**Background**

A small machine builder makes riveting equipment to order, each machine for one customer's part. Those customers join hinges, levers and brackets with solid rivets and now do it one rivet at a time on hand-fed presses. They need an enclosed spin-riveting machine that goes from rivet to rivet by itself. About 60 will be built a year.

**Goals**

- Form mild steel rivets up to 6 mm with a force of 10 kN.
- Reach every rivet in a field of 220 × 180 mm, at 110 to 200 mm above the table.
- Carry 20 kg of fixture and work, and traverse at 200 mm/s or more.
- Check the height of the seated work without touching it.
- Last five million rivets at full force, each formed in about 2 s, before the bearings need changing.
- Let one seated operator load from the front, through an opening at least 500 mm wide and 500 mm high above the table. Leave knee room 600 mm wide and 120 mm deep.
- Show the machine's state across the hall.

**Constraints**

- The front stays open. Hands must be kept from the punch as ISO 13855 asks.
- Floor area: 1,100 mm wide by 1,150 mm deep, doors shut, mains cord not counted.
- The machine is rolled to its place through a doorway 1,100 mm wide and 2,000 mm high. Mass: 850 kg at most.
- Supply: 230 V single phase, 3.5 kVA, and workshop air at 0.5 MPa.
- Indoor use, with oil mist and metal dust.
- The maker is a sheet-metal and machining shop. It can't carry casting patterns or dedicated press tools for one model, and two fitters build each machine with an ordinary hoist.

## Design

### What 10 kN asks of the layout

Two things set the layout: a 10 kN force that must close through a stiff frame, and a field of rivets that the punch must reach. A punch that leans 5° also pushes sideways, by up to 10,000 × tan 5° = 875 N, and the table drives must hold that.

| Choice | Taken | Rejected, and why |
|---|---|---|
| What moves | Table in X and Y, head only in Z | A head travelling 180 mm in Y lengthens the arm from the column's front from 280 to 460 mm |
| Frame | One column behind the table | A portal is stiffer, but its posts stand in front of the side service doors |
| Bed | 18.1 mm deck on two 32 × 120 mm beams, 164 kg | A plain plate as stiff is 50 mm thick and weighs 346 kg |
| Press | Servo and ball screw | An air cylinder needs a 160 mm bore at 0.5 MPa, and its depth stop must be reset by hand for each height |
| Hand safety | Two-hand control | A fine light curtain needs 2,000 × 0.2 s = 400 mm; the hood's front is 360 mm from the punch |

### Closing the force under the table

The force runs from punch to slide, screw and column, then through deck and beams back up to the table. The hood carries none of it. The deck alone has a second moment of 0.44 million mm⁴; the two beams add 9.2 million. At the column's toe bolts, 202 mm behind the punch, 2.0 kN·m bends the drilled beams to about 25 N/mm².

The column is a welded box, 266 × 215 mm, with 19 mm sides. At its cable holes the stress stays below 10 N/mm². Stiffness governs, so the plates stay thick. The foot reaches 100 mm forward under the saddle, which shortens the free length of the beams.

### Pressing to a set depth

The Z screw is 32 × 5 mm. At 10 kN the motor must give 10,000 × 5 / (2π × 0.88 × 2) = 4.5 N·m through a 2:1 belt, and it is rated at 7.2 N·m. Direct drive would need 9.0 N·m. The rated force is 15.9 kN, where the drive's torque limit is set.

The punch stands 130 mm ahead of the screw. Over blocks 195 mm apart, that loads each of the four by 10 × 130 / 195 / 2 = 3.3 kN, against 32.7 kN rated. The tip travels from 90 to 240 mm above the table.

### A punch that leans and rolls

The inverter holds the spindle to 1,000 rpm, since at the motor's own 1,400 the bearing set would last only 4 million rivets. Its slanted bore lets the punch holder turn freely, so the punch rolls on the rivet instead of rubbing. One 81206 roller thrust bearing sits in the housing and one in the head. Life is (64/10)^(10/3) = 487 million turns, or 8,100 hours.

Two needle bearings guide the holder. The lower carries 872 × 93 / 35 = 2.3 kN and lasts about 8,600 hours. The head's rim is thick opposite the slant, as a counterweight.

With the force centred halfway out on the 9 mm punch face, forming takes 10,000 × 0.00225 × tan 5° = 2.0 N·m. The motor gives 3.7 N·m. Bearing friction may use up nearly all of the difference, so this must be measured. So must the motor's heat, as its own fan blows less at 1,000 rpm.

### Two slides under the load

X lies below Y, so the force always falls 25 mm from the middle between the X rails. Y is loaded worse: at a rear corner of the table, one block takes about 13.4 kN against 26.5 kN rated.

Each axis has a 400 W servo on a 20 × 5 mm screw. At 3,000 rpm it moves 250 mm/s, and it holds 1.27 × 2π × 0.9 / 0.005 = 1.4 kN, above the 875 N side thrust. Bellows keep dust off both slides, and polyurethane buffers end each stroke.

### Looking before pressing

A laser gauge hangs ahead of the punch. Screwed on by the arm's upper two holes, it hangs below the punch's tip, so an air slide lifts it 125 mm before forming. By the lower two, 70 mm higher, it reads surfaces from about 52 to 222 mm above the table.

### An open front

The green buttons are 670 mm apart and 574 mm from the punch. That leaves (574 − 250) / 1,600 = 0.20 s to stop. Releasing either one starts a quick stop; 0.15 s later torque is cut and both Z brakes drop.

At the ends of its X travel the Y stage comes within about 100 mm of the buttons. So a fixed screen, screwed to the inside of the hood, closes the opening up to 65 mm above the table; above 70 mm it would leave less than 500 mm to load through. A hand that has just let go must now go about 270 mm over the screen, which takes 270 / 1,600 = 0.17 s. Slowing the stage from 250 mm/s at 2.5 m/s² takes 0.10 s of that.

### Materials and processes at 60 a year

| Pieces | Material | Process | What it asks of the shape |
|---|---|---|---|
| Legs, rails | S235 tube 60 × 60 × 4 | sawn, drilled, welded | square ends |
| Hood, skins, screen, pods | DC01 sheet, mostly 1.5 and 1.9 mm | laser, bend, large corners rolled | corner reliefs, bend radius of one thickness |
| Deck | S235 | laser, stress-relieved, ground, drilled | plain flat faces |
| Column | S235 plate | cut, welded, stress-relieved, then milled | seats that can be reached after welding |
| X base, saddle, carriage, Z slide | C45 | cut, stress-relieved, milled | the datum edges of a face cut in one holding |
| Bearing blocks, nut housings | C45 | milled, bored | plain blocks |
| Spindle shaft, orbital head | 42CrMo4 | turned, milled; shaft ground | round stock |
| Punch holder; punch | 100Cr6; O1 | turned, hardened, ground | plain diameters |
| X and Y motor plates; stage end plates | 6061-T6 | milled; laser | flat profiles |

Rails, screws, bearings, motors, brakes, chains, controls and castors are bought. No made piece is cast, and only the cabinet door's louvres need a forming tool; a plain door, closed as asked below, does without it.

### Leads, building and service

The Y leads run through a chain on the deck with a 45 mm radius, eight times the thickest lead. The head's leads climb inside the column and cross to the slide in a second chain.

The fitters weld the base, add castors, then the deck with its beams. X, Y, column, slide and spindle follow. The wired backplate slides in from the rear, the base's front is closed, and the hood, with the screen in it, is lowered over everything. Doors, button pods and rear panels come last. The heaviest lift is the deck with its beams, 164 kg; the hood's top rises to about 3.2 m, so the maker's hoist must reach above that.

The punch pulls out by hand against an O-ring. The Z motor's brake holds the head only through the belt, so a second, spring-applied brake sits on the screw's lower end. The head weighs about 60 kg and asks 60 × 9.81 × 0.005 / (2π) = 0.47 N·m of it; it holds 2 N·m. Even so, the head must rest on its buffers before the belt is slackened. If the belt tears while both buttons are held, the head falls until they are let go and the brake drops. Nothing in the model prevents this yet: before release it needs a sensor on the screw that drops the brake when screw and motor disagree.

### Check against the brief

| Target | Verdict |
|---|---|
| 10 kN | To be tested: the screw gives 15.9 kN, but the spindle motor has little torque to spare; if friction uses it up, a 750 W motor of the same frame must replace it, which the inverter can feed |
| 220 × 180 mm, 110 to 200 mm high | Met: 250 × 200 mm over the table, 90 to 240 mm |
| 20 kg, 200 mm/s | Met: 250 mm/s; moving about 100 kg at 2.5 m/s² takes 250 N |
| Height check | Met in part: the rear third of the field and a strip at its left are out of the gauge's reach |
| Five million rivets | To be tested. If the full 10 kN acts for all of the 2 s, the two thrust bearings and the lower needle bearing last at least 487 / (1,000 / 60 × 2) = 14.6 million each, but any of the three may fail first, and as a set they reach 14.6 / 3^(8/9) = 5.5 million. Whether a 6 mm rivet forms in 2 s at 1,000 rpm must be tried: if it needs the 47 turns that 1,400 rpm would give it, it takes 2.8 s and the set lasts only 4 million. The upper needle bearing, at 1.4 kN, already brings the 5.5 down to about 5.3 million, which is just enough. If the trial shows that 47 turns are needed, larger thrust and needle bearings must be fitted and the spindle run at 1,400 rpm. The Z screw lasts 33 km at full load, or 11 million 3 mm strokes |
| Opening, knee room | Met: 600 × 505 mm above the screen; 665 × 133 mm |
| State visible | Met: three-colour lamp on the roof, its lens 1,963 to 2,047 mm above the floor and higher than all else on the machine |
| ISO 13855 | To be tested: the whole stop must take no more than 0.20 s |
| Floor area | Met: about 960 × 1,035 mm with the castors swung out |
| Doorway | Met: 1,906 mm high with the lamp folded, and about 960 mm wide |
| 850 kg | To be weighed: 650 kg estimated, perhaps 100 kg more |
| 3.5 kVA | To be tested: the four motors are rated 2.85 kW in all, which with losses and the 24 V supply is more than 3.5 kVA. Forming asks little of Z (10 kN over 3 mm in 2 s is 15 W), but the control must keep all four from running at full power together |
| Air at 0.5 MPa | Met: only the gauge slide uses it, and lifts less than 2 kg with 150 N |
| Oil mist, metal dust | Missed in the cabinet, to be tested elsewhere: X and Y have bellows and the spindle has seals, but the cabinet's fan works through open slots without a filter |

Two more weak spots remain. At full force the frame, bearings and screw together give by an estimated 0.4 to 0.5 mm, so the forming depth has to be set on the finished machine. And at the ends of its X travel the Y stage can still crush a hand that has just let go and reaches over the screen: with the 250 mm that the punch's sum takes off, (270 − 250) / 1,600 = 0.01 s is left to stop.

The model that follows doesn't have these changes yet. All four must be settled before its release:

1. Shroud the green buttons, so that no hand can reach ahead while it presses and the 250 mm may be left out. The shrouds' shape has to be worked out, and the stage's whole stop measured: it may take 0.17 s at most.
2. Close the cabinet's slots and louvres, seal the gap round its door and the cable holes in the deck, and cool it through an air-to-air heat exchanger, since filter mats let oil mist pass. The heat inside, still to be measured, sets the exchanger's size.
3. Ask the buyer whether height checks within the gauge's reach are enough. If not, a second gauge is needed.
4. Fit the sensor on the Z screw that drops its brake if the belt tears.

design.py (build123d, millimetres) builds the pieces and their assembly, and ends with product, the parts list, where each made piece names the folder of its shop programs. Its other words: bodies: what moves as one, the first standing still; joins: how the copies of a body hold; joints: a tree, each at 0 in the pose drawn; stops: copies that meet at the end of a range; couples: gears, screws, belts and cables; cables: drawn only; order: each copy with the way it comes from, and how far; show: about six seconds of the product at work; beside: lies by the product; slings: cloth or cord fast to two bodies; carries: the load of its use; yearly: how many are made in a year; spec: the ratings, loads, sizes and flows of such a product; drives: what moves each axis; tools: tool points with their payload; unit: two parts of one bought reducer or screw. Part 1 of 6:

FILE: design.py
"""Enclosed XY servo spin-riveting machine. Millimetres; x to the right, y from the front edge to the rear, z up from the floor."""
import math
from contextlib import contextmanager
from functools import cache

from build123d import *


# ---- Stock and threads
THIN, SKIN, PANEL, STOUT = 1.21, 1.52, 1.9, 3.04  # sheet; the inner bend radius is one thickness
PITCH = {3: 0.5, 4: 0.7, 5: 0.8, 6: 1, 8: 1.25, 10: 1.5, 12: 1.75, 16: 2}
CLEAR = {3: 3.4, 4: 4.5, 5: 5.5, 6: 6.6, 8: 9, 10: 11, 12: 13.5, 16: 17.5}
CAP_HEAD = {3: (5.5, 2.5), 4: (7, 3), 5: (8.5, 4), 6: (10, 5), 8: (13, 6), 10: (16, 8), 12: (18, 10), 16: (24, 14)}  # ISO 4762: head, key
BUTTON_HEAD = {3: (5.7, 1.65, 2), 4: (7.6, 2.2, 2.5), 5: (9.5, 2.75, 3)}  # ISO 7380: head, its height, key
HEX_HEAD = {6: (10, 4)}  # ISO 4017: across flats, height
DOWEL, DOWEL_SLIP, DOWEL_PLAY = (10, 30), 10.03, 4  # the piece that goes over a pair has one round hole, and one slot that is so much longer
COUNTERBORE = {4: 8, 5: 9.5, 6: 11, 8: 14, 10: 17.5, 12: 20}
CLINCH_HOLE, CLINCH_BODY = {3: 4.2, 4: 5.4}, {3: (6.3, 1.5), 4: (7.9, 2)}  # self-clinching nuts: every thread in sheet is one
LEAD_IN = 0.5
RIDGE, RIDGE_W, FIT = 3.4, 6, 0.06  # a datum edge stands so far above its seat; what lies between two has so much play
NIP = 0.4  # bearings stand out of their seat, so that the cap clamps them

# ---- Body
WIDTH, DEPTH, HEIGHT = 900, 980, 1835
CORNER = 40  # front corners of hood and legs
WALL_X = WIDTH / 2 - SKIN  # inside of the side walls
DECK_Z, DECK_T, DECK_R = 575, 18.1, 30
BASE_Z, BASE_TOP = 87, DECK_Z - DECK_T
BASE_H, BASE_MID = BASE_TOP - BASE_Z, (BASE_TOP + BASE_Z) / 2

# ---- Base frame of square tube
TUBE, TUBE_WALL, TUBE_R = 60, 4, 6
LEG_X, FRONT_LEG_Y, REAR_LEG_Y = WALL_X - TUBE / 2, 64, DEPTH - SKIN - TUBE / 2
KNEE_X, KNEE_Y = 335, 137  # the recess between the front legs
FRONT_RAIL_Y, MID_RAIL_Y = KNEE_Y + PANEL + TUBE / 2, 545
LOW_RAIL_Z, TOP_RAIL_Z = BASE_Z + TUBE / 2, BASE_TOP - TUBE / 2
SIDE_RAIL_L, CROSS_RAIL_L = REAR_LEG_Y - FRONT_LEG_Y - TUBE, 2 * LEG_X - TUBE
BEAM_W, BEAM_H, BEAM_X, BEAM_YS = 32, 120, 152, (268, 912)  # solid, under the deck and the column's bolts
BEAM_SCREW_YS, TOE_SCREW_Y, BEAM_SINK = (290, 400, 490, 600), 672, 16
LUG, LUG_T = 50, 9.53
LUGS = [(s * (LEG_X - (TUBE + LUG) / 2), y) for s in (-1, 1) for y in (300, 680, 880)]
FLOOR_Z = BASE_Z + TUBE + PANEL  # top of the cabinet's floor

# ---- Feet and skins of the base
FOOT, FOOT_T = 92, 15.88
FOOT_X, FOOT_YS = (WIDTH - FOOT) / 2, (2 + FOOT / 2, DEPTH - FOOT / 2)
CASTOR_H, CASTOR_PITCH, CASTOR_PLATE_T = BASE_Z - FOOT_T, 58, 4
CASTOR_WHEEL, CASTOR_WHEEL_Y, CASTOR_PAD_Y, CASTOR_TURNS = 52, 47, -4, (-30, 41, 180, 90)
CASTOR_STAR_ZS = (27, 45)
LEG_COVER_Y, LEG_SCREW_Y = 55, 48
LEG_SCREWS = (-211, -88, 88, 211)  # from the middle of the leg
SILL_SCREWS, SILL_DROP = (-303, 0, 303), 4  # below the middle of the rail
VENT_Y, VENT_Z, VENT_SLOT, VENT_PITCH, VENT_ROWS = 806, 203, (21, 6), (32, 15.5), 7
AIR_BOX, AIR_BOX_AT = (228, 220, 90), (502, 347)  # inside width and height, depth; y and z
SWITCH_BOX, SWITCH_BOX_AT = (106, 110, 32), (793, 347)
AIR_SCREWS, AIR_OUTLET = [(-45, 88), (5, 88)], (-92, 7)  # from the middle of the recess
AIR_XS, AIR_OUT = (7, 47), 40  # regulator and lubricator, toward the front and out from the recess's back
ISOLATOR_PITCH = 48
GLAND_Z = 188
COIL_AT, COIL_R, COIL_TURNS = (-410, 1050), 112, 3  # the spare length of the mains cord
AIR_GROMMET, MAINS_GROMMET, LEAD_GROMMET = (12, 8, 2, 16), (22, 13, TUBE_WALL, 25), (12, 8, 1.5, 16)  # hole, bore, wall, flange
DATA_PLATE, DATA_PLATE_AT = (240, 160, 0.76), (193, 460)
HATCH, HATCH_Z = (450, 250), 319.5  # the louvred door
LOUVRE, LOUVRE_PITCH, LOUVRE_COUNT, LOUVRE_DROP = (38, 10, 4), (60, 40), (6, 4), 14
LATCH_RISE, LATCH_PLATE, KEY_X = 75, (86, 28, 3), 14
LATCH_CUT, LATCH_PITCH, LATCH_BOSS, LATCH_THROW, TONGUE_AT = (64, 18), 48, 7, 10, 27.5
BUMPER_D, BUMPER_H = 16, 20  # the door shuts on two of them, and hangs on them by its stays when open
HATCH_OPEN, STAY_R, STAY_W = 90, 122, 15
FAN, FAN_T, FAN_PITCH, FAN_X = 92, 25, 82.5, 443

# ---- Hood
HOOD_Y = 110
OPENING_W, OPENING_TOP, OPENING_R = 600, 1305, 10
HAND_SCREEN_W, HAND_SCREEN_DEEP, HAND_SCREEN_ZS = 652, 15, (DECK_Z + 0.5, 800)  # across the opening, between buttons and stage
HAND_SCREEN_SCREWS = [(x, z) for x in (-315, 315) for z in (725, 780)]  # above the pods
ANGLE, JAMB, ANGLE_T = 25, 40, 3  # angle steel inside the hood
POST_X, POST_TOP = 330, 1320
HOOD_FOOT_YS, HOOD_SCREW_IN = (165, 945), 14
HOOD_SCREWS = (-365, -120, 120, 365)
DOOR, DOOR_AT, DOOR_DEEP, DOOR_GAP = (550, 950), (512, 1155), 22, 3
PIVOT_EDGE, PIVOT_IN, PIVOT_L, PIVOT_HOLE = 15, 13, 10, 8.3  # a door's pins: from its edge, from its face, their shoulder, their hole
DOOR_PLAY = 1  # along the pins
DOOR_OPEN = 2 * math.degrees(math.atan((PIVOT_EDGE + DOOR_GAP) / PIVOT_IN))  # its face meets the edge of the opening
WINDOW, WINDOW_R, WINDOW_OFF = (400, 700), 25, 32
PANE, PANE_HOLE, PANE_STUDS = (444, 744, 5), 7, [(WINDOW_OFF + u, v) for u in (-211, 211) for v in (-360, 0, 360)]
PULL_OFF, PULL_CUT, PULL_PITCH, PULL_LIP = -228, (38, 86), 98, 8
GUARD_SWITCH_IN, GUARD_SWITCH_PITCH, ACTUATOR_IN, ACTUATOR_PITCH = 30.5, 50, 8, 24
REAR_OPENING, REAR_OPENING_Z, REAR_LAP = (590, 1000), 1185, 24
STRAP_YS, STRAP_Z = (720, 860), 1580  # earth studs on and beside each door; their height, also at the rear panel
BASE_PANEL_STUD, HOOD_PANEL_STUD = (200, 8), (210, STRAP_Z - REAR_OPENING_Z)  # earth studs, from each rear panel's middle
REAR_SCREWS = [(s * (REAR_OPENING[0] + REAR_LAP) / 2, z) for s in (-1, 1) for z in (-480, -160, 160, 480)]
MONITOR, MONITOR_BODY, MONITOR_GLASS, MONITOR_SCREEN, MONITOR_AT = (380, 304), (362, 286), (346, 268), (304, 228), (-183, 1539)
TOUCH, TOUCH_BODY, TOUCH_SCREEN, TOUCH_AT = (274, 213), (258, 198), (222, 125), (205, 1518)
TOUCH_RISE, TOUCH_CHIN = 11, 28  # the screen above the middle; the case's band under its foil
BEZEL_T, SCREEN_DEEP, CLAMP_IN, GLASS_ROOM = 7, 40, 12, 1.1
TOUCH_PLATE = (333, 232)
TOUCH_SCREWS = [(-150, -104), (150, -104), (-150, 104), (150, 104), (0, -111)]
BUTTON_HOLE, BUTTON_Z, CONTACT_DEEP, GUARD_T = 22.3, 1373, 45, 2
SELECTOR_XS, RESET_X, STOP_X = (95, 315), 172, 245
TRIM, NAME_PLATE, NAME_PLATE_Z = (296, 200, 46), (261, 121, 2), 1705
LAMP_AT, LAMP_CIRCLE, LAMP_ANGLES, LAMP_D = (365, 168), 35, (90, 210, 330), 50
KNUCKLE_Z, KNUCKLE_D, LENS_ZS = 46, 38, (128, 212)  # above the roof
POD_X, POD_Y, POD_W, POD_D, POD_H, POD_NOSE = 362.5, 5, 135, 104.5, 105, 27  # its face slopes at 45 degrees
POD_BUTTONS, POD_SCREWS = 55, (118, 72)
POD_FEET, POD_CABLE_Y = [(-35, 35), (35, 35)], 75

# ---- Size 25 profile rails
RAIL_W, RAIL_H, RAIL_PITCH, RAIL_SINK, BLOCK_H, BLOCK_W, BLOCK_ACROSS = 23, 22, 60, 9, 40, 48, 35
RAIL_WAIST, BLOCK_GAP = 16.6, 5.5
X_RAIL_L, SHORT_RAIL_L = 580, 460
BLOCK, LONG_BLOCK = (84, 58, 35), (104.6, 78.6, 50)  # length, length of the steel, hole pitch

# ---- Feed drive of X and Y, along its screw from the shoulder at the fixed bearing
LEAD, SCREW_L = 5, 360
SCREW_RISE, CHANNEL_DEEP, CHANNEL_W = 16, 8, 108  # from the rails' seat
AXIS_H = SCREW_RISE + CHANNEL_DEEP
TENON_W, TENON_H = 30, 2  # both bearing blocks stand in one groove, and the motor plate between the channel's walls
SUPPORT_W, SUPPORT_LIP, SUPPORT_TOP, SUPPORT_PITCH, CAP_PITCH, CAP_T = 70, 4, 22, 52, 30, 6.35
BEARING_PAIR = 2 * 9
SUPPORT_L = SUPPORT_LIP + BEARING_PAIR - NIP
FLOAT_AT = 8.5 - SCREW_L  # inner face of the floating block
NUT_HOUSING_W, NUT_HOUSING_L, NUT_SCREWS = 104, 40, (76, 24)
NUT_ANGLES = (0, 45, 135, 180, 225, 315)
COUPLING_AT, MOTOR_AT, MOTOR_PLATE_T, MOTOR_PLATE_PITCH, MOTOR_PLATE_EAR = 36, 89, 12, 84, 5
SERVO, SERVO_L, SERVO_FLANGE, SERVO_PILOT, SERVO_CIRCLE = 60, 100, 7, 50, 70  # 400 W servo, 60 flange
MOTOR_NOTCH, MOTOR_RECESS, SERVO_OUTLET = 70, (74, 72, 8), 12
FEED_COUPLING, SPINDLE_COUPLING = (34, 38, 12, 14, 14), (40, 66, 19, 19, 25)  # outside, length, bores, hub
BUFFER_D, BUFFER_L, BUFFER_STUD, BUFFER_RISE = 16, 25, 8, 10
STOP, STOP_OFF, STOP_SCREWS = (45, 16, 19), -44, (20, 36)
SENSOR, SENSOR_L, SENSOR_HOLE_AT, SENSOR_GAP = 17, 28, 18, 1.5
SWITCH_LEAD, HOME_STEP = 3, 24  # a block reaches the middle of a limit switch so far before the buffer; from there to the home switch


def switch_places(blocks, steel, travel, home):
    """Both limit switches and, beside the one at the end home (0 or 1), the home switch."""
    limits = (blocks[0] - steel / 2 + travel[0] + SWITCH_LEAD, blocks[1] + steel / 2 + travel[1] - SWITCH_LEAD)
    return limits[0], limits[home] + (HOME_STEP, -HOME_STEP)[home], limits[1]


# ---- X stage
X_RANGE = (-125, 125)
X_Y, X_BASE_L, X_BASE_W, X_BASE_T = 445, 730, 390, 15
X_SEAT = DECK_Z + X_BASE_T
X_RAIL_OFF, X_BLOCK_OFF, X_SHOULDER, X_NUT = 135, 120, 226, 50
X_BASE_SCREWS = [(x, s * 177) for x in (-270, -90, 90, 270) for s in (-1, 1)]
X_BASE_DOWELS = [(-330, -177), (330, 177)]
X_SENSORS = switch_places((-X_BLOCK_OFF, X_BLOCK_OFF), BLOCK[1], X_RANGE, 0)
X_COVER_W, X_COVER_TOP, X_END_T, X_END_SCREWS = 400, 653, 12.7, (-165, -105, 105, 165)
X_BELLOWS_SCREWS = (-170, 0, 170)
PLEATS, PLEAT_DEEP, BELLOWS_FRAME = 16, 10, 5

# ---- Y stage
Y_RANGE = (-5, 205)
SADDLE_W, SADDLE_YS, SADDLE_T = 350, (149, 728), 25
SADDLE_Z = X_SEAT + BLOCK_H
Y_SEAT = SADDLE_Z + SADDLE_T
TABLE_Y, TABLE_L, CARRIAGE_T, FIXTURE_T, Y_COVER_TOP = 342.5, 245, 25, 15, 723
TABLE_Z = Y_SEAT + BLOCK_H
Y_RAIL_OFF, Y_BLOCK_OFF, Y_SHOULDER, Y_NUT = 120, 75, 530, 285
Y_RAIL_MID = TABLE_Y + sum(Y_RANGE) / 2
Y_SENSORS = switch_places((TABLE_Y - Y_BLOCK_OFF, TABLE_Y + Y_BLOCK_OFF), BLOCK[1], Y_RANGE, 0)
Y_END_W, Y_END_ZS, Y_END_T = 355, (628, 724), 9.53
Y_END_SCREWS, Y_END_SCREW_Z = (-141, -81, 81, 141), 640
Y_FRAME_SCREWS = {5: [(-141, 662), (141, 662)], 3: [(-156, 716), (0, 716), (156, 716), (-169, 695), (169, 695)]}
SKIRT_ZS, SKIRT_T, SKIRT_SCREWS, SKIRT_SCREW_Z = (676, 715), STOUT, (-100, 0, 100), 706
FIXTURE_SCREWS = [(x, y) for x in (-160, 160) for y in (-30, 30)]
FIXTURE_DOWELS, FIXTURE_GRID = [(-160, -105), (160, 105)], (50, 5, 4)
CHAIN_H, CHAIN_PITCH, CHAIN_END, CHAIN_CHEEK, CHAIN_PIN_AT = 16, 20, 24, 2, 5
DECK_CHAIN_Y, DECK_CHAIN_W, DECK_CHAIN_R, DECK_CHAIN_XS = 178, 40, 45, (-305, 40, -235)  # loop, fixed end, moving end
CHAIN_BRACKET_W, CHAIN_BRACKET_PITCH, CHAIN_BRACKET_DROP = 50, 34, 15  # its screws, under the saddle's top
CHAIN_WINDOW_X, CHAIN_WINDOW = -198, (20, 32)
CONDUIT_D, CONDUIT_RISES = 20, (15, 33)  # two corrugated sleeves lead from the deck's bush to the chain
CABLE_SLOT_AT, CABLE_SLOT = (-72, 182), (40, 44)  # through the saddle
SADDLE_RECESS_L = 14  # over the X motor's plate, so that the buffer has its whole stroke
DECK_BUSHES, BUSH_HOLE = [(362, 222), (290, 222), (-362, 222)], 42

# ---- Column
COLUMN_W, COLUMN_YS, SIDE_T, WEB_T, FACE_T = 266, (750, 965), 19.05, 12.7, 22
COLUMN_FOOT_W, COLUMN_FOOT_YS, COLUMN_FOOT_T, TOE_H = 350, (650, 972), 23, 20  # foot and sides reach forward under the saddle
FOOT_RELIEF, FOOT_JIG_HOLES = (210, 1), [(x, y) for x in (-80, 80) for y in (690, 925)]  # it stands on two pads, over the beams
COLUMN_Z, COLUMN_TOP, COLUMN_BACK_TOP = DECK_Z + COLUMN_FOOT_T, 1617, 1250
COLUMN_BOLTS = [(s * BEAM_X, y) for s in (-1, 1) for y in (760, 800, 845, 890)]
COLUMN_DOWELS, COLUMN_CABLE_Y, COLUMN_CABLE_D = [(-BEAM_X, 935), (BEAM_X, 935)], 845, 100
FACE_Y, FACE_ZS, FACE_JIG_HOLES = 645, (985, 1540), [(x, z) for x in (-106, 106) for z in (1015, 1500)]  # FACE_Y: the milled seats
RIB_ZS, WEB_CABLE_Z, WEB_HOLE_X, WEB_HOLE_D = (985, 1470, 1520), 1155, 50, 90
CLIP_ARM, CLIP_BAND, CLIP_Z = 8, 1.2, 1232  # P-clips: from the cable's side to the screw
COLUMN_CLIPS = {10: -75, 6: -35, 4: 5}  # diameter and x of the Z motor's leads
COLUMN_EARTH_X = 70
FACE_SLOT_X, FACE_SLOT_Z, FACE_SLOT = 102, 1175, (150, 20)
HAND_HOLE, VALVE, VALVE_PITCH, VALVE_Z = 90, (22, 66, 35), 34, 1050  # the air valves, on the left side
VALVE_YS = {"Air valve": 820, "Dump valve": 870}

# ---- Z feed, as drawn near its lower stop
Z_RANGE = (-5, 145)
BAR_W, BAR_H, Z_RAIL_OFF, Z_RAIL_MID, BAR_SCREWS = 32, 55, 80, 1217.5, (-180, -60, 60, 180)
Z_SEAT = FACE_Y - BAR_H
SLIDE_W, SLIDE_ZS, SLIDE_T, Z_BLOCKS = 260, (985, 1310), 25, (1050, 1245)
SLIDE_Y = Z_SEAT - BLOCK_H - SLIDE_T  # its front
Z_SCREW_Y, Z_SHOULDER, Z_SCREW_L = 600, 1495, 274
Z_NUT_W, Z_NUT_H, Z_NUT_SCREWS = 100, 55, (74, 28)
Z_SUPPORT_W, Z_SUPPORT_FRONT, Z_SUPPORT_LIP, Z_SUPPORT_SCREWS, Z_CAP_PITCH, Z_CAP_T = 116, 44, 15, (90, 20), 56, 12.7
Z_BEARING_PAIR = 2 * 15
Z_SUPPORT_H = Z_SUPPORT_LIP + Z_BEARING_PAIR - NIP
Z_FLOAT_W, Z_FLOAT_H, Z_FLOAT_FRONT, Z_FLOAT_PITCH = 106, 22, 34, 82
Z_FLOAT_Z = Z_SHOULDER - Z_SCREW_L - 7
BRAKE_D, BRAKE_L, BRAKE_CIRCLE, BRAKE_ANGLES, BRAKE_JOURNAL = 76, 32, 66, (90, 210, 330), (15, 28)  # under the floating block, on the screw's lower end
BRAKE_LEAD_AT = (25, 1135)  # its hole through the face
Z_BUFFERS, Z_SENSORS = [(-40, 30), (40, 30)], switch_places(Z_BLOCKS, LONG_BLOCK[1], Z_RANGE, 1)
BELT_PITCH, BELT_W, BELT_TEETH, PULLEY_TEETH, BELT_C, BELT_Z = 5, 25, 70, (48, 24), 82.8, 1590
BELT_LAND, BELT_TAKE_UP, PULLEY_W, PULLEY_HUB_L, SCREW_KEY = 0.57, (-4, 14), 30, 12, (28, 6, 6)
Z_MOTOR_Y, Z_PLATE_T, Z_PLATE_YS, Z_PLATE_SCREWS = Z_SCREW_Y + BELT_C, 12.7, (610, 800), (700, 775)
BIG_SERVO, BIG_SERVO_L, BIG_SERVO_FLANGE, BIG_SERVO_PILOT, BIG_SERVO_CIRCLE = 130, 260, 13, 110, 145  # 1.5 kW servo, 130 flange
HEAD_CHAIN_X, HEAD_CHAIN_W, HEAD_CHAIN_ZS = 115, 34, (1385, 1345, 1305)  # loop, fixed end, moving end
HEAD_CHAIN_R, HEAD_CHAIN_Y = (FACE_Y - SLIDE_Y) / 2, (FACE_Y + SLIDE_Y - CHAIN_H) / 2 - RIDGE

# ---- Head
COVER_Y, COVER_BACK, COVER_ZS, COVER_R, COVER_SCREW_Y, COVER_SCREWS = 367, 720, (995, 1735), 18, 690, (-230, 0, 230)
SEAM_DEEP, SEAM_SCREW_IN, SEAM_SCREWS = 16, 10, (-350, 350)  # the flanges at the seam are screwed together from the open ends
HOUSING, HOUSING_Z, HOUSING_L, HOUSING_SCREWS = 110, 985, 220, [(x, z) for x in (-40, 40) for z in (62, 125, 185)]
HOUSING_SINK, HOUSING_DOWELS, DOWEL_OUT = 28, (185, 65), 14
SPINDLE_Y = SLIDE_Y - HOUSING / 2
LOW_BEARING, BACKING_AT, THRUST_AT, TOP_BEARING, GREASE_ZS = 12, 31, 36, 200, (44, 90)  # above the housing's mouth; grease in and out
THRUST, THRUST_WASHER, THRUST_SEAT, THRUST_ROOM = (30, 52, 16), 4.25, 52.1, 54  # 81206; its turning washer and cage run free of the bore
BELL_L, BELL_WAIST, BELL_FLANGE, BELL_CIRCLE, MOTOR_CIRCLE = 120, 68, 12, 92, 100  # IEC 80 B14
MOTOR_D, MOTOR_L, MOTOR_BOX, MOTOR_BOX_Z, MOTOR_BOX_OUT = 156, 237, 98, -102, 124
NOSE_Z, SHAFT_L, TIP_Z, TILT = 970, 305, 830, 5
ORBIT_D, ORBIT_MOUTH, ORBIT_THRUST_AT, ORBIT_NIPPLE_Z, NIPPLE_RECESS = 90, 97, 112, 120, (16, 11)  # lengths from the punch's tip
ORBIT_RIM, FLANGE_ROOM = 81, 70.5  # the rim round the cartridge's flange is thick opposite the slant, and balances the spindle
CARTRIDGE_FROM, CARTRIDGE_D, CARTRIDGE_FLANGE, CARTRIDGE_CIRCLE, CARTRIDGE_ANGLES = 43, 36, (70, 6), 63, (70, 140, 220, 290)
NEEDLE_D, NEEDLE_L, NEEDLE_ZS, HOLDER_SEAL = 26, 20, (48, 83), (20, 26, 4)
HOLDER_FROM, HOLDER_D, HOLDER_COLLAR, HOLDER_CORNER, HOLDER_VENT = 40, 20, (50, 7), 0.5, 6
HOLDER_WASHER, HOLDER_FLOAT = (22, 38, 1.5), 0.2  # off the rivet, the holder's collar lies on this washer
PUNCH_D, PUNCH_L, PUNCH_GROOVE, PUNCH_FACE = 10, 70, 58, 9
SHAFT_PIN_HOLE, HEAD_PIN_HOLE = (4, 7), (6, 120)  # size and height of the holes for hook spanners
GAUGE_STROKE = 125
AIR_SLIDE_Y, AIR_SLIDE_Z, AIR_SLIDE_L, AIR_SLIDE_W, AIR_SLIDE_H, AIR_SLIDE_SCREWS = 446, 1040, 220, 62, 40, (110, 150)
ARM, ARM_T, ARM_Y, ARM_ZS, ARM_SCREWS = 60, 6, 400, (903, 1115), (1025, 1095)
ARM_X = HOUSING / 2 + AIR_SLIDE_H + ARM_T  # the angle's outer corner
ARM_HOLES = (2 * ARM_SCREWS[0] - ARM_SCREWS[1], *ARM_SCREWS)  # for work over 150 high the arm is screwed on by the lower two
ARM_SLOT_X, ARM_SLOT_Z, ARM_SLOT_L, ARM_SLOT_SCREWS = 58, 1005, 66, (1000, 1025)
GAUGE_X, GAUGE_Z, GAUGE_SIZE, GAUGE_PLATE_T = 54, 782, (76, 102, 25), 6.35
GAUGE_SCREWS, GAUGE_BAR_XS, GAUGE_BAR_SCREWS = [(-31, 8), (31, 94)], (-4, 101), (10, 85)
GAUGE_BAR_H, GAUGE_BAR_Z, GAUGE_LAMP, GAUGE_LAMP_Z = 12, 896, (32, 9), 91
GAUGE_LEAD, GAUGE_CLIP_Y, GAUGE_CLIP_Z = 5, 412, 1008

# ---- Cabinet
BACKPLATE_Y, BACKPLATE_W, BACKPLATE_FLANGE, BACKPLATE_GAP = 560, 700, 28, 4  # it slides in under the beams with this gap
BACKPLATE_TOP = BASE_TOP - BEAM_H - BACKPLATE_GAP
CLEAT, CLEAT_SCREW, CLEAT_PLAY = (30, 20), 18, 5  # legs and width; from its corner to the middle of each slot
UNIT_Y = BACKPLATE_Y + PANEL  # the face that carries the units
DRIVE_Z, DRIVE_H, DRIVE_PITCH = 328, 170, 182
DRIVES = {"X drive": (295, 45, 150), "Z drive": (217, 80, 170), "Y drive": (108, 45, 150), "Inverter": (35, 75, 130)}  # x, width, depth; none stands under a beam
DIN_X, DIN_L, DIN_H, DIN_ZS, DIN_PITCH = -175, 330, 7.5, (380, 230), 310
DIN_UNITS = {"Control breaker": (-329, 0, 17.5, 85, 70), "Breaker": (-300, 0, 36, 85, 70), "Contactor": (-248, 0, 45, 80, 90), "Safety relay": (-147, 0, 45, 100, 115),
             "Power supply": (-86, 0, 63, 125, 114), "Fuse block": (-37, 0, 25, 60, 55), "Z breaker": (-329, 1, 17.5, 85, 70), "Branch breaker": (-311, 1, 17.5, 85, 70),
             "Brake varistor": (-20, 0, 6, 60, 55), "Terminal row": (-218, 1, 90, 50, 45), "PLC": (-95, 1, 150, 90, 83)}  # x, rail, width, height, depth
CONTACTOR_STEP, BREAKER_STEP, BRANCHES = 52, 18, ("Z drive", "X drive", "Y drive", "Inverter")
DIN_ROWS = {"Contactor": (CONTACTOR_STEP, 0), "Branch breaker": (2 * BREAKER_STEP, BREAKER_STEP, 0)}
LOW_ROW_Z, FILTER_X, FILTER_PITCH, RESISTOR_X, RESISTOR_PITCH, BOARD_X = 192, 285, 98, 168, 84, 50
FILTER, RESISTOR, EARTH_AT, LUG_TAIL = (84, 52, 40), (70, 40, 20), (-225, 180), 16
BOARD, BOARD_T, BOARD_PITCH, STANDOFF_H = (100, 64), 1.6, (92, 56), 10
RELAY_TERMINALS, RELAY_TERMINAL_Y = {"supply": 34, "PLC": 2, "brake": 30, "valve": 8, "lamp": -22}, 26
PC_Y, PC_SIZE, PC_PITCH = 330, (200, 150, 60), (216, 110)

UP, DOWN, FRONT, REAR, LEFT, RIGHT = (0, 0, 1), (0, 0, -1), (0, -1, 0), (0, 1, 0), (-1, 0, 0), (1, 0, 0)
STAND, HANG = (Align.CENTER, Align.CENTER, Align.MIN), (Align.CENTER, Align.CENTER, Align.MAX)
SIDES = (-1, 1)


# ======================================================================== Features that many pieces share
def facing(way, at=(0, 0, 0), x=None):
    """A place whose z points along way."""
    return Plane(origin=at, z_dir=way, x_dir=x).location


def grid(along, across):
    return [(a * along / 2, b * across / 2) for a in SIDES for b in SIDES]


def circle(diameter, angles=(45, 135, 225, 315)):
    return [(diameter / 2 * math.cos(math.radians(a)), diameter / 2 * math.sin(math.radians(a))) for a in angles]


def level(points, z):
    return [(x, y, z) for x, y in points]


def block(xs, ys, zs, mode=Mode.ADD):
    with Locations((sum(xs) / 2, sum(ys) / 2, sum(zs) / 2)):
        Box(abs(xs[1] - xs[0]), abs(ys[1] - ys[0]), abs(zs[1] - zs[0]), mode=mode)


def both(size):
    return -size / 2, size / 2


def disc(d, z0, z1, mode=Mode.ADD):
    with Locations((0, 0, (z0 + z1) / 2)):
        Cylinder(d / 2, abs(z1 - z0), mode=mode)


def drill(points, way, d, depth):
    """Holes in a face that looks along way."""
    with Locations(*[facing(way, p) for p in points]):
        Cylinder(d / 2, depth, align=HANG, mode=Mode.SUBTRACT)


def tap_blind(points, way, m, depth):
    """The core hole runs two pitches past the thread."""
    drill(points, way, m, depth)
    drill(points, way, round(m - PITCH[m], 1), depth + 2 * PITCH[m])


def counterbore(points, way, m, sink, through):
    drill(points, way, CLEAR[m], through)
    drill(points, way, COUNTERBORE[m], sink)


def dowel_slot(pair):
    """The centres of the slot's ends at the second of two dowels; it points at the first."""
    first, second = [Vector(*point) for point in pair]
    return [second + (second - first).normalized() * end for end in both(DOWEL_PLAY)]


def dowel_pair(pair, way, depth):
    """A round hole and a slot, so that the pitch of two dowels needn't be exact."""
    a, b = dowel_slot(pair)
    drill(pair[:1], way, DOWEL_SLIP, depth)
    with BuildSketch(Plane((a + b) / 2, b - a, way)) as slot:
        SlotCenterToCenter(DOWEL_PLAY, DOWEL_SLIP)
    extrude(slot.sketch, -depth, mode=Mode.SUBTRACT)


def seat(place, d, depth):
    """A bearing seat or pilot bore with its lead-in."""
    with Locations(place):
        Cylinder(d / 2, depth, align=HANG, mode=Mode.SUBTRACT)
        Cone(d / 2, d / 2 + LEAD_IN, LEAD_IN, align=HANG, mode=Mode.SUBTRACT)


def turned(*profile, at=Location(), mode=Mode.ADD):
    """A solid of revolution about z from (diameter, z) corners."""
    with BuildSketch(Plane(at * Plane.XZ.location)) as section:
        Polygon(*[(d / 2, z) for d, z in profile], align=None)
    revolve(section.sketch, Axis.Z.located(at), mode=mode)


def folded(points, t, radii=None, plane=Plane.XY):
    """The section of a folded sheet: points trace one face, the metal lies to their left, radii are inside radii."""
    p = [Vector(*q) for q in points]
    ways = [(b - a).normalized() for a, b in zip(p, p[1:])]
    lefts = [Vector(-w.Y, w.X) for w in ways]
    other = [q + (a + b) * (t / (1 + a.dot(b))) for q, a, b in zip(p, lefts[:1] + lefts, lefts + lefts[-1:])]
    with BuildSketch(plane) as section:
        Polygon(*[(q.X, q.Y) for q in p + other[::-1]], align=None)
        for k, r in enumerate(radii or [t] * (len(p) - 2), 1):
            inside, outside = (other[k], p[k]) if ways[k - 1].cross(ways[k]).Z > 0 else (p[k], other[k])
            fillet(section.vertices().sort_by_distance(inside)[0], r)
            fillet(section.vertices().sort_by_distance(outside)[0], r + t)
    return section.sketch


def tray(length, width, deep, t):
    """A pan with four walls and relieved corners; the outside of its floor is z = 0."""
    relief = 2 * t + 1
    with BuildPart() as pan:
        for plane, span, run in ((Plane.XZ, length, width), (Plane.YZ, width, length)):
            extrude(folded([(-span / 2, deep), (-span / 2, 0), (span / 2, 0), (span / 2, deep)], t, plane=plane), run / 2 - relief, both=True)
        for s in SIDES:  # above the reliefs the walls close the corners
            block((s * length / 2, s * (length / 2 - t)), both(width - 2 * t - 0.6), (relief, deep))
            block(both(length - 2 * t - 0.6), (s * width / 2, s * (width / 2 - t)), (relief, deep))
    return pan.part


def tube(length):
    with BuildPart() as bar:
        with BuildSketch():
            RectangleRounded(TUBE, TUBE, TUBE_R)
            RectangleRounded(TUBE - 2 * TUBE_WALL, TUBE - 2 * TUBE_WALL, TUBE_R - TUBE_WALL, mode=Mode.SUBTRACT)
        extrude(amount=length / 2, both=True)
    return bar.part


def angle_bar(length, leg=ANGLE, t=ANGLE_T):
    """Its corner runs along z, its legs along x and y."""
    with BuildPart() as bar:
        block((0, leg), (0, t), both(length))
        block((0, t), (0, leg), both(length))
    return bar.part


def plate(length, width, t, r=2):
    with BuildPart() as blank:
        with BuildSketch():
            RectangleRounded(length, width, r)
        extrude(amount=t)
    return blank.part


def window(place, size, deep, r=2):
    """A cut-out with round corners, deep to both sides of place."""
    with BuildSketch(Plane(place)) as outline:
        RectangleRounded(*size[:2], r)
    extrude(outline.sketch, deep, both=True, mode=Mode.SUBTRACT)


def rail_holes(length):
    count = int(length // RAIL_PITCH) + 1
    return [(k - (count - 1) / 2) * RAIL_PITCH for k in range(count)]


# ======================================================================== Base
@cache
def make_front_leg():
    with BuildPart() as leg:
        add(tube(BASE_H))
        drill([(TUBE / 2, LEG_SCREW_Y - FRONT_LEG_Y, z) for z in LEG_SCREWS], RIGHT, 4, TUBE_WALL)
    return leg.part


@cache
def make_rear_leg():
    with BuildPart() as leg:
        add(tube(BASE_H))
        drill([(0, TUBE / 2, z) for z in LEG_SCREWS], REAR, 4, TUBE_WALL)
        drill([(-TUBE / 2, 0, GLAND_Z - BASE_MID)], LEFT, 20, TUBE_WALL)  # M20 x 1.5 for the gland
        drill([(TUBE / 2, 0, GLAND_Z - BASE_MID)], RIGHT, MAINS_GROMMET[0], TUBE_WALL)
    return leg.part


@cache
def make_side_rail():
    return tube(SIDE_RAIL_L)


@cache
def make_cross_rail():
    return tube(CROSS_RAIL_L)


@cache
def make_tapped_rail():
    with BuildPart() as rail:
        add(tube(CROSS_RAIL_L))
        drill([(TUBE / 2, -SILL_DROP, z) for z in SILL_SCREWS], RIGHT, 4, TUBE_WALL)
    return rail.part


@cache
def make_beam():
    """Two of them carry the riveting force from the column to the table. The face under the deck is z = 0."""
    with BuildPart() as beam:
        block(both(BEAM_W), BEAM_YS, (-BEAM_H, 0))
        counterbore([(0, y, -BEAM_H) for y in (*BEAM_SCREW_YS, TOE_SCREW_Y)], DOWN, 12, BEAM_SINK, BEAM_H)
        tap_blind([(0, y, 0) for x, y in COLUMN_BOLTS if x > 0], UP, 16, 28)
        tap_blind([(BEAM_W / 2, MID_RAIL_Y, BACKPLATE_TOP + CLEAT_SCREW - BASE_TOP)], RIGHT, 4, 10)
    return beam.part


@cache
def make_deck_lug():
    with BuildPart() as lug:
        Box(LUG, LUG, LUG_T, align=HANG)
        Hole(CLEAR[12] / 2)
    return lug.part


def foot_plate(corner):
    with BuildPart() as foot:
        with BuildSketch() as outline:
            Rectangle(FOOT, FOOT)
            fillet(outline.vertices().sort_by_distance((FOOT, -FOOT, 0))[0], corner)
        extrude(amount=FOOT_T)
        drill(level(grid(CASTOR_PITCH, CASTOR_PITCH), 0), DOWN, 6, FOOT_T)
    return foot.part


@cache
def make_front_foot():
    return foot_plate(CORNER - 2)


@cache
def make_rear_foot():
    return foot_plate(3)


def side_skin():
    """x is the machine's y, y its height."""
    with BuildPart() as skin:
        block((LEG_COVER_Y + 0.5, DEPTH), (BASE_Z, BASE_TOP), (0, SKIN))
        with BuildSketch():
            for row in range(VENT_ROWS):
                with Locations((VENT_Y, VENT_Z + (row - VENT_ROWS // 2) * VENT_PITCH[1])):
                    with GridLocations(VENT_PITCH[0], 1, 7 - row % 2, 1):
                        SlotOverall(*VENT_SLOT)
        extrude(amount=SKIN, mode=Mode.SUBTRACT)
    return skin.part


def make_right_skin():
    return side_skin()


def make_left_skin():
    with BuildPart() as skin:
        add(side_skin())
        window(Pos(*AIR_BOX_AT), AIR_BOX, SKIN)
        window(Pos(*SWITCH_BOX_AT), SWITCH_BOX, SKIN)
        drill([(REAR_LEG_Y, GLAND_Z, 0)], DOWN, 20.5, SKIN)
    return skin.part


def make_air_recess():
    with BuildPart() as box:
        add(tray(AIR_BOX[0] + 2 * PANEL, AIR_BOX[1] + 2 * PANEL, AIR_BOX[2], PANEL))
        drill([(-y, z, 0) for y, z in AIR_SCREWS], DOWN, CLINCH_HOLE[4], PANEL)
        drill([(-AIR_OUTLET[0], AIR_OUTLET[1], 0)], DOWN, AIR_GROMMET[0], PANEL)
    return box.part


def make_isolator_recess():
    with BuildPart() as box:
        add(tray(SWITCH_BOX[0] + 2 * PANEL, SWITCH_BOX[1] + 2 * PANEL, SWITCH_BOX[2], PANEL))
        drill(level(grid(ISOLATOR_PITCH, ISOLATOR_PITCH), 0), DOWN, CLEAR[4], PANEL)
        drill([(0, 0, 0)], DOWN, 13, PANEL)
    return box.part


def make_cabinet_floor():
    with BuildPart() as floor:
        block(both(2 * LEG_X + 20), (FRONT_RAIL_Y - 15, REAR_LEG_Y - TUBE / 2 - 8), (-PANEL, 0))
        block(both(CROSS_RAIL_L - 16), (MID_RAIL_Y, REAR_LEG_Y), (-PANEL, 0))
        drill([(x, MID_RAIL_Y - SILL_DROP, 0) for x in SILL_SCREWS], UP, CLEAR[4], PANEL)
        drill([(x, PC_Y + y, 0) for x, y in grid(*PC_PITCH)], UP, CLINCH_HOLE[4], PANEL)
    return floor.part


def make_fan_bracket():
    rise = VENT_Z - FLOOR_Z
    with BuildPart() as bracket:
        extrude(folded([(-50, 0), (0, 0), (0, rise + FAN / 2 + 8)], PANEL, plane=Plane.XZ), FAN / 2 + 8, both=True)
        drill([(0, 0, rise)], RIGHT, FAN - 6, PANEL)
        drill([(0, y, rise + z) for y, z in grid(FAN_PITCH, FAN_PITCH)], RIGHT, CLINCH_HOLE[4], PANEL)
    return bracket.part


@cache
def make_leg_cover():
    outline = [(KNEE_X, LEG_COVER_Y), (KNEE_X, 0), (WIDTH / 2, 0), (WIDTH / 2, LEG_COVER_Y)]
    with BuildPart() as cover:
        extrude(folded(outline, SKIN, (SKIN, CORNER - SKIN)), BASE_H / 2 - 0.3, both=True)
        drill([(WIDTH / 2, LEG_SCREW_Y, z) for z in LEG_SCREWS], RIGHT, CLEAR[4], SKIN)
        drill([(KNEE_X, LEG_SCREW_Y, z) for z in LEG_SCREWS], LEFT, CLEAR[4], SKIN)
    return cover.part


def make_front_skin():
    wing = KNEE_X + SKIN
    with BuildPart() as skin:
        extrude(folded([(-wing, 35), (-wing, KNEE_Y), (wing, KNEE_Y), (wing, 35)], PANEL), BASE_H / 2 - 0.3, both=True)
        window(facing(FRONT, (0, KNEE_Y, HATCH_Z - BASE_MID), RIGHT), [v + 2 * DOOR_GAP for v in HATCH], PANEL, 1)
        drill([(x, KNEE_Y, LOW_RAIL_Z - SILL_DROP - BASE_MID) for x in SILL_SCREWS], FRONT, CLEAR[4], PANEL)
        for s in SIDES:
            drill([(s * wing, LEG_SCREW_Y, z) for z in LEG_SCREWS], (-s, 0, 0), CLINCH_HOLE[4], PANEL)
    return skin.part


@cache
def make_hatch_jamb():
    with BuildPart() as jamb:
        add(angle_bar(HATCH[1] + 2 * DOOR_GAP, JAMB))
        drill([(PIVOT_IN - PANEL, 0, z) for z in both(HATCH[1] - 2 * PIVOT_EDGE)], FRONT, 6, ANGLE_T)
        drill([(DOOR_DEEP + BUMPER_D / 2 - PANEL, 0, 0)], FRONT, CLEAR[6], ANGLE_T)
    return jamb.part


def make_hatch_head():
    return angle_bar(HATCH[0] + 2 * DOOR_GAP + 2 * JAMB)


def louvre_places():
    return [(p.position.X, p.position.Y - LOUVRE_DROP) for p in GridLocations(*LOUVRE_PITCH, *LOUVRE_COUNT).local_locations]


def louvre_hood():
    """The room under one louvre: it rises toward -z and opens toward -y."""
    long, wide, high = LOUVRE
    with BuildPart() as hood:
        with BuildSketch(Plane.YZ):
            Polygon((-wide / 2, 0), (-wide / 2, -high), (wide / 2, 0), align=None)
        extrude(amount=long / 2, both=True)
        with BuildSketch(Plane.XZ):
            Polygon((-long / 2, 0), (high - long / 2, -high), (long / 2 - high, -high), (long / 2, 0), align=None)
        extrude(amount=wide, both=True, mode=Mode.INTERSECT)
    return hood.part


def plain_hatch():
    with BuildPart() as hatch:
        add(tray(*HATCH, DOOR_DEEP, SKIN))
        window(Pos(0, LATCH_RISE), LATCH_CUT, SKIN, 0.5)
        for s in SIDES:
            drill([(s * HATCH[0] / 2, PIVOT_EDGE - HATCH[1] / 2, PIVOT_IN)], (s, 0, 0), PIVOT_HOLE, SKIN)
    return hatch.part


def make_louvred_door():
    hood = louvre_hood()
    with BuildPart() as hatch:
        add(plain_hatch())
        with Locations(*level(louvre_places(), 0)):
            add(hood)
        with Locations(*level(louvre_places(), SKIN)):
            add(hood, mode=Mode.SUBTRACT)
    return hatch.part


@cache
def make_door_stay():
    """A quadrant about the louvred door's pin: x runs into the cabinet, y up. Its hook meets the bumper when the door lies level."""
    front, edge = 2 * SKIN + 1 - PIVOT_IN, DOOR_DEEP - PIVOT_IN
    bumper_x, bumper_y = edge + BUMPER_D / 2, HATCH[1] / 2 - PIVOT_EDGE
    hook = -bumper_x - BUMPER_D / 2
    with BuildPart() as stay:
        with BuildSketch() as outline:
            Circle(STAY_R + STAY_W)
            Circle(STAY_R, mode=Mode.SUBTRACT)
            with Locations((front, hook - STAY_W)):
                Rectangle(2 * STAY_R, 2 * STAY_R, align=(Align.MIN, Align.MIN), mode=Mode.INTERSECT)
            with Locations((bumper_y - BUMPER_D / 2, hook - STAY_W)):
                Rectangle(STAY_R - bumper_y + BUMPER_D / 2, STAY_W, align=(Align.MIN, Align.MIN))
            with Locations((front, STAY_R + STAY_W / 2)):  # welded to the door's flange
                Rectangle(edge - front, 2.5 * STAY_W, align=(Align.MIN, Align.MIN))
            fillet(outline.vertices(), 1.5)
        extrude(outline.sketch, STOUT)
    return stay.part


def make_base_rear_panel():
    with BuildPart() as panel:
        add(plate(2 * WALL_X - 2, BASE_H - 2, SKIN))
        drill([(s * LEG_X, z, 0) for s in SIDES for z in LEG_SCREWS], DOWN, CLEAR[4], SKIN)
        drill([(*BASE_PANEL_STUD, 0)], DOWN, 4, SKIN)
    return panel.part


def make_data_plate():
    return plate(*DATA_PLATE, 3)


def hood_screws():
    return [(s * (WALL_X - HOOD_SCREW_IN), sum(HOOD_FOOT_YS) / 2 + y) for s in SIDES for y in HOOD_SCREWS]


def beam_screws(*ys):
    return [(s * BEAM_X, y) for s in SIDES for y in ys]


def pod_feet():
    return [(s * POD_X + x, POD_Y + y) for s in SIDES for x, y in POD_FEET]


def deck_chain_screws(end):
    return [(DECK_CHAIN_XS[end] + CHAIN_END / 2, DECK_CHAIN_Y + y) for y in both(DECK_CHAIN_W - 18)]


def make_deck():
    """Ground on both faces, and left bare under the X base, the column and over the beams; its top is z = 0."""
    with BuildPart() as deck:
        block(both(WIDTH), (0, DEPTH), (-DECK_T, 0))
        fillet(deck.edges().filter_by(Axis.Z).group_by(Axis.Y)[0], DECK_R)
        for m, points in ((12, LUGS + beam_screws(*BEAM_SCREW_YS)), (CLEAR[12], beam_screws(TOE_SCREW_Y)), (CLEAR[16], COLUMN_BOLTS),
                          (8, [(x, X_Y + y) for x, y in X_BASE_SCREWS]), (6, hood_screws()), (5, pod_feet()), (4, deck_chain_screws(1))):
            drill(level(points, 0), UP, m, DECK_T)
        drill(level(COLUMN_DOWELS + [(x, X_Y + y) for x, y in X_BASE_DOWELS], 0), UP, 10, DECK_T)  # reamed
        drill(level(DECK_BUSHES, 0), UP, BUSH_HOLE, DECK_T)
        drill([(s * POD_X, POD_Y + POD_CABLE_Y, 0) for s in SIDES], UP, 24, DECK_T)
        drill([(0, COLUMN_CABLE_Y, 0)], UP, COLUMN_CABLE_D, DECK_T)
    return deck.part


def backplate_holes():
    """(x, z) of the M4 and M3 clinch nuts."""
    m4 = [(x, DRIVE_Z + z) for x, *_ in DRIVES.values() for z in both(DRIVE_PITCH)] + [(DIN_X + x, z) for z in DIN_ZS for x in both(DIN_PITCH)]
    m4 += [(at + x, LOW_ROW_Z) for at, pitch in ((FILTER_X, FILTER_PITCH), (RESISTOR_X, RESISTOR_PITCH)) for x in both(pitch)]
    return {4: m4, 3: [(BOARD_X + x, LOW_ROW_Z + z) for x, z in grid(*BOARD_PITCH)]}


CLEATS = [(s * BEAM_X + BEAM_W / 2, MID_RAIL_Y, BACKPLATE_TOP) for s in SIDES]


def make_backplate():
    top, lip = BACKPLATE_TOP, UNIT_Y - BACKPLATE_FLANGE
    with BuildPart() as back:
        extrude(folded([(lip, FLOOR_Z), (UNIT_Y, FLOOR_Z), (UNIT_Y, top), (lip, top)], PANEL, plane=Plane.YZ), BACKPLATE_W / 2, both=True)
        for m, points in backplate_holes().items():
            drill([(x, UNIT_Y, z) for x, z in points], REAR, CLINCH_HOLE[m], PANEL)
        drill([(EARTH_AT[0], UNIT_Y, EARTH_AT[1])], REAR, CLEAR[4], PANEL)
        drill([(x, MID_RAIL_Y - SILL_DROP, FLOOR_Z) for x in SILL_SCREWS], DOWN, CLEAR[4], PANEL)
        drill([(x + CLEAT_SCREW, y, z) for x, y, z in CLEATS], UP, CLINCH_HOLE[4], PANEL)
    return back.part


@cache
def make_backplate_cleat():
    """Steadies the backplate's top against a beam; its slots take up the scatter of the welded frame."""
    leg, wide = CLEAT
    with BuildPart() as cleat:
        extrude(folded([(0, leg), (0, 0), (leg, 0)], PANEL, plane=Plane.XZ), wide / 2, both=True)
        with BuildSketch(Plane((CLEAT_SCREW, 0, 0), RIGHT, UP), Plane((0, 0, CLEAT_SCREW), UP, RIGHT)):
            SlotCenterToCenter(CLEAT_PLAY, CLEAR[4])
        extrude(amount=PANEL, mode=Mode.SUBTRACT)
    return cleat.part


def make_relay_board():
    with BuildPart() as board:
        Box(*BOARD, BOARD_T, align=STAND)
        with GridLocations(*BOARD_PITCH, 2, 2):
            Hole(1.6)
    return board.part


# ======================================================================== Hood
def on_front(x, z, y=HOOD_Y):
    return facing(FRONT, (x, y, z), RIGHT)


def make_hood_shell():
    """Front and both sides from one sheet, with rolled corners."""
    w = WIDTH / 2
    with BuildPart() as hood:
        extrude(folded([(-w, DEPTH), (-w, HOOD_Y), (w, HOOD_Y), (w, DEPTH)], SKIN, [CORNER - SKIN] * 2, Plane.XY.offset(DECK_Z)), HEIGHT - SKIN - DECK_Z)
        window(on_front(0, DECK_Z), (OPENING_W, 2 * (OPENING_TOP - DECK_Z)), SKIN, OPENING_R)
        drill([(x, HOOD_Y, z) for x, z in HAND_SCREEN_SCREWS], FRONT, CLEAR[4], SKIN)
        window(on_front(*MONITOR_AT), [v + 2 for v in MONITOR_BODY], SKIN, 1)
        window(on_front(*TOUCH_AT), (TOUCH[0] + 8, TOUCH_BODY[1] + 4), SKIN)
        drill([(TOUCH_AT[0] + x, HOOD_Y, TOUCH_AT[1] + z) for x, z in TOUCH_SCREWS], FRONT, CLINCH_HOLE[4], SKIN)
        drill([(x, HOOD_Y, BUTTON_Z) for x in (*SELECTOR_XS, RESET_X, STOP_X)], FRONT, BUTTON_HOLE, SKIN)
        window(facing(RIGHT, (0, *DOOR_AT), REAR), [v + 2 * DOOR_GAP for v in DOOR], w, 1)
    return hood.part


def make_hand_screen():
    """Keeps a hand that leaves the buttons off the stage. Its folded edges point to the rear."""
    front, (low, top) = HOOD_Y + SKIN, HAND_SCREEN_ZS
    lip = front + HAND_SCREEN_DEEP
    with BuildPart() as screen:
        extrude(folded([(lip, top), (front, top), (front, low), (lip, low)], PANEL, plane=Plane.YZ), HAND_SCREEN_W / 2, both=True)
        drill([(x, front, z) for x, z in HAND_SCREEN_SCREWS], FRONT, CLINCH_HOLE[4], PANEL)
    return screen.part


def lamp_screws():
    return [(LAMP_AT[0] + x, LAMP_AT[1] + y) for x, y in circle(2 * LAMP_CIRCLE, LAMP_ANGLES)]


def make_roof():
    with BuildPart() as roof:
        block(both(WIDTH), (HOOD_Y, DEPTH), (-SKIN, 0))
        fillet(roof.edges().filter_by(Axis.Z).group_by(Axis.Y)[0], CORNER)
        window(Pos(0, Z_MOTOR_Y - sum(BELT_TAKE_UP) / 2), (BIG_SERVO + 12, BIG_SERVO + 8 + BELT_TAKE_UP[1] - BELT_TAKE_UP[0]), SKIN, 12)
        drill(level(lamp_screws(), 0), UP, CLINCH_HOLE[4], SKIN)
        drill([(*LAMP_AT, 0)], UP, LEAD_GROMMET[0], SKIN)
    return roof.part


def make_rear_wall():
    with BuildPart() as wall:
        outline = [(WALL_X, DEPTH - 22), (WALL_X, DEPTH), (-WALL_X, DEPTH), (-WALL_X, DEPTH - 22)]
        extrude(folded(outline, SKIN, plane=Plane.XY.offset(DECK_Z)), HEIGHT - SKIN - DECK_Z)
        window(on_front(0, REAR_OPENING_Z, DEPTH), REAR_OPENING, SKIN, 5)
        drill([(x, DEPTH, REAR_OPENING_Z + z) for x, z in REAR_SCREWS], REAR, CLINCH_HOLE[4], SKIN)
    return wall.part

def make_hood_rear_panel():
    with BuildPart() as panel:
        add(plate(*[v + 2 * REAR_LAP for v in REAR_OPENING], SKIN, 5))
        drill(level(REAR_SCREWS, 0), DOWN, CLEAR[4], SKIN)
        drill([(*HOOD_PANEL_STUD, 0)], DOWN, 4, SKIN)
    return panel.part


@cache
def make_hood_foot():
    with BuildPart() as foot:
        add(angle_bar(HOOD_FOOT_YS[1] - HOOD_FOOT_YS[0]))
        drill([(HOOD_SCREW_IN, 0, z) for z in HOOD_SCREWS], FRONT, CLEAR[6], ANGLE_T)
    return foot.part


@cache
def make_front_post():
    return angle_bar(POST_TOP - DECK_Z)


def make_lintel():
    return angle_bar(2 * (POST_X + ANGLE))


@cache
def make_door_sill():
    with BuildPart() as sill:
        add(angle_bar(DOOR[0] + 2 * DOOR_GAP + 2 * JAMB))
        drill([(PIVOT_IN - SKIN, 0, z) for z in both(DOOR[0] - 2 * PIVOT_EDGE)], FRONT, 6, ANGLE_T)
    return sill.part


@cache
def make_door_jamb():
    with BuildPart() as jamb:
        add(angle_bar(DOOR[1] + 2 * DOOR_GAP, JAMB))
        drill([(GUARD_SWITCH_IN, 0, z) for z in both(GUARD_SWITCH_PITCH)], FRONT, CLEAR[4], ANGLE_T)
    return jamb.part


@cache
def make_side_door():
    """x runs to the rear, z inward. Top and bottom are alike, so that one door serves both sides."""
    with BuildPart() as door:
        add(tray(*DOOR, DOOR_DEEP, SKIN))
        window(Pos(WINDOW_OFF, 0), WINDOW, SKIN, WINDOW_R)
        window(Pos(PULL_OFF, 0), PULL_CUT, SKIN)
        drill([(PULL_OFF, y, 0) for y in both(PULL_PITCH)], DOWN, CLEAR[3], SKIN)
        drill([(-DOOR[0] / 2, y, SKIN + ACTUATOR_IN) for y in both(ACTUATOR_PITCH)], LEFT, CLEAR[3], SKIN)
        for s in SIDES:
            drill([(DOOR[0] / 2 - PIVOT_EDGE, s * DOOR[1] / 2, PIVOT_IN)], (0, s, 0), PIVOT_HOLE, SKIN)
    return door.part


@cache
def make_pane():
    with BuildPart() as pane:
        add(plate(*PANE, 4))
        drill([(x - WINDOW_OFF, y, PANE[2]) for x, y in PANE_STUDS], UP, PANE_HOLE, PANE[2])
    return pane.part


def make_touch_plate():
    with BuildPart() as mount:
        add(plate(*TOUCH_PLATE, SKIN, 3))
        window(Pos(0, 0), [v + 2 for v in TOUCH_BODY], SKIN, 1)
        drill(level(TOUCH_SCREWS, 0), DOWN, CLEAR[4], SKIN)
    return mount.part


def make_roof_trim():
    top, bottom, high = TRIM
    with BuildPart() as trim:
        with BuildSketch():
            Polygon((-bottom / 2, -high), (bottom / 2, -high), (top / 2, 0), (-top / 2, 0), align=None)
        extrude(amount=THIN)
    return trim.part


def make_name_plate():
    return plate(*NAME_PLATE, 1)


POD_RUN = POD_H - POD_NOSE
POD_FACE = Plane(origin=(0, POD_RUN / 2, POD_NOSE + POD_RUN / 2), x_dir=RIGHT, z_dir=(0, -1, 1))  # the middle of the slope


@cache
def make_pod_lid():
    with BuildPart() as lid:
        extrude(folded([(POD_D, POD_H), (POD_RUN, POD_H), (0, POD_NOSE), (0, 0.5)], SKIN, plane=Plane.YZ), POD_W / 2, both=True)
        with BuildSketch(POD_FACE):
            with GridLocations(POD_BUTTONS, 1, 2, 1):
                Circle(BUTTON_HOLE / 2)
            with GridLocations(*POD_SCREWS, 2, 2):
                Circle(CLEAR[3] / 2)
        extrude(amount=-SKIN, mode=Mode.SUBTRACT)
    return lid.part


@cache
def make_pod_body():
    """Floor, back and two cheeks, each with a tab under the lid."""
    w, front, top, relief = POD_W / 2, SKIN + 0.3, POD_H - SKIN - 0.3, 2 * SKIN + 1
    drop = (SKIN + relief) * math.sqrt(2)  # of the cheek's sloping edge under the lid's face
    cheek = [(front, relief), (POD_D - SKIN - 0.3, relief), (POD_D - SKIN - 0.3, top), (top - POD_NOSE + drop, top), (front, POD_NOSE + front - drop)]
    across = Plane(origin=POD_FACE.origin, x_dir=RIGHT, z_dir=-POD_FACE.y_dir)
    with BuildPart() as pod:
        extrude(folded([(-w, relief + 1), (-w, 0), (w, 0), (w, relief + 1)], SKIN, plane=Plane.XZ.offset(-front)), front + relief - POD_D)
        extrude(folded([(POD_D - 10, 0), (POD_D, 0), (POD_D, top)], SKIN, plane=Plane.YZ), w - relief, both=True)
        block(both(POD_W - 2 * SKIN - 0.6), (POD_D - SKIN, POD_D), (relief, top))
        for s in SIDES:
            with BuildSketch(Plane.YZ.offset(s * (w - SKIN / 2))):
                Polygon(*cheek, align=None)
            extrude(amount=SKIN / 2, both=True)
            extrude(folded([(s * w, -SKIN - relief - 1), (s * w, -SKIN), (s * (w - 15), -SKIN)][::s], SKIN, plane=across), POD_SCREWS[1] / 2 + 10, both=True)
        with BuildSketch(POD_FACE.offset(-SKIN)):
            with GridLocations(*POD_SCREWS, 2, 2):
                Circle(CLINCH_HOLE[3] / 2)
        extrude(amount=-SKIN, mode=Mode.SUBTRACT)
        drill(level(POD_FEET, 0), DOWN, CLEAR[5], SKIN)
        drill([(0, POD_CABLE_Y, 0)], DOWN, LEAD_GROMMET[0], SKIN)
    return pod.part


# ======================================================================== Cross slide
# A feed drive's pieces lie along z, toward the motor, with y up from the screw's axis.
@cache
def make_screw_support():
    """Holds the pair of 7002 at the motor end, and the floating 6002 at the other."""
    with BuildPart() as support:
        block(both(SUPPORT_W), (-AXIS_H, SUPPORT_TOP), (0, SUPPORT_L))
        block(both(TENON_W - FIT), (LEAD_IN - TENON_H - AXIS_H, 0), (0, SUPPORT_L))
        seat(Pos(0, 0, SUPPORT_L), 32, SUPPORT_L - SUPPORT_LIP)
        Hole(27 / 2)
        tap_blind(level(grid(CAP_PITCH, CAP_PITCH), SUPPORT_L), UP, 4, 9)
        counterbore([(x, SUPPORT_TOP, SUPPORT_L / 2) for x in both(SUPPORT_PITCH)], REAR, 6, SUPPORT_TOP - MOTOR_PLATE_EAR, SUPPORT_TOP + AXIS_H)
    return support.part


@cache
def make_bearing_cap():
    with BuildPart() as cap:
        add(plate(42, 42, CAP_T, 4))
        Hole(27 / 2)
        with GridLocations(CAP_PITCH, CAP_PITCH, 2, 2):
            Hole(CLEAR[4] / 2)
    return cap.part


@cache
def make_nut_housing():
    """For the nut of a 20 x 5 ball screw: body 36, bolt circle 47."""
    top = BLOCK_H - SCREW_RISE
    with BuildPart() as housing:
        block(both(NUT_HOUSING_W), (1.5 - AXIS_H, top), (-NUT_HOUSING_L, 0))
        seat(Pos(0, 0, 0), 36, NUT_HOUSING_L)
        tap_blind(level(circle(47, NUT_ANGLES), 0), UP, 6, 13)
        tap_blind([(x, top, z - NUT_HOUSING_L / 2) for x, z in grid(*NUT_SCREWS)], REAR, 6, 15)
    return housing.part


@cache
def make_stop_block():
    """Carries a buffer on its end at x = 0."""
    long, wide, high = STOP
    with BuildPart() as stop:
        block((0, long), both(wide), (0, high))
        drill([(x, 0, high) for x in STOP_SCREWS], UP, CLEAR[6], high)
        tap_blind([(0, 0, BUFFER_RISE)], LEFT, 6, BUFFER_STUD + 2)
    return stop.part
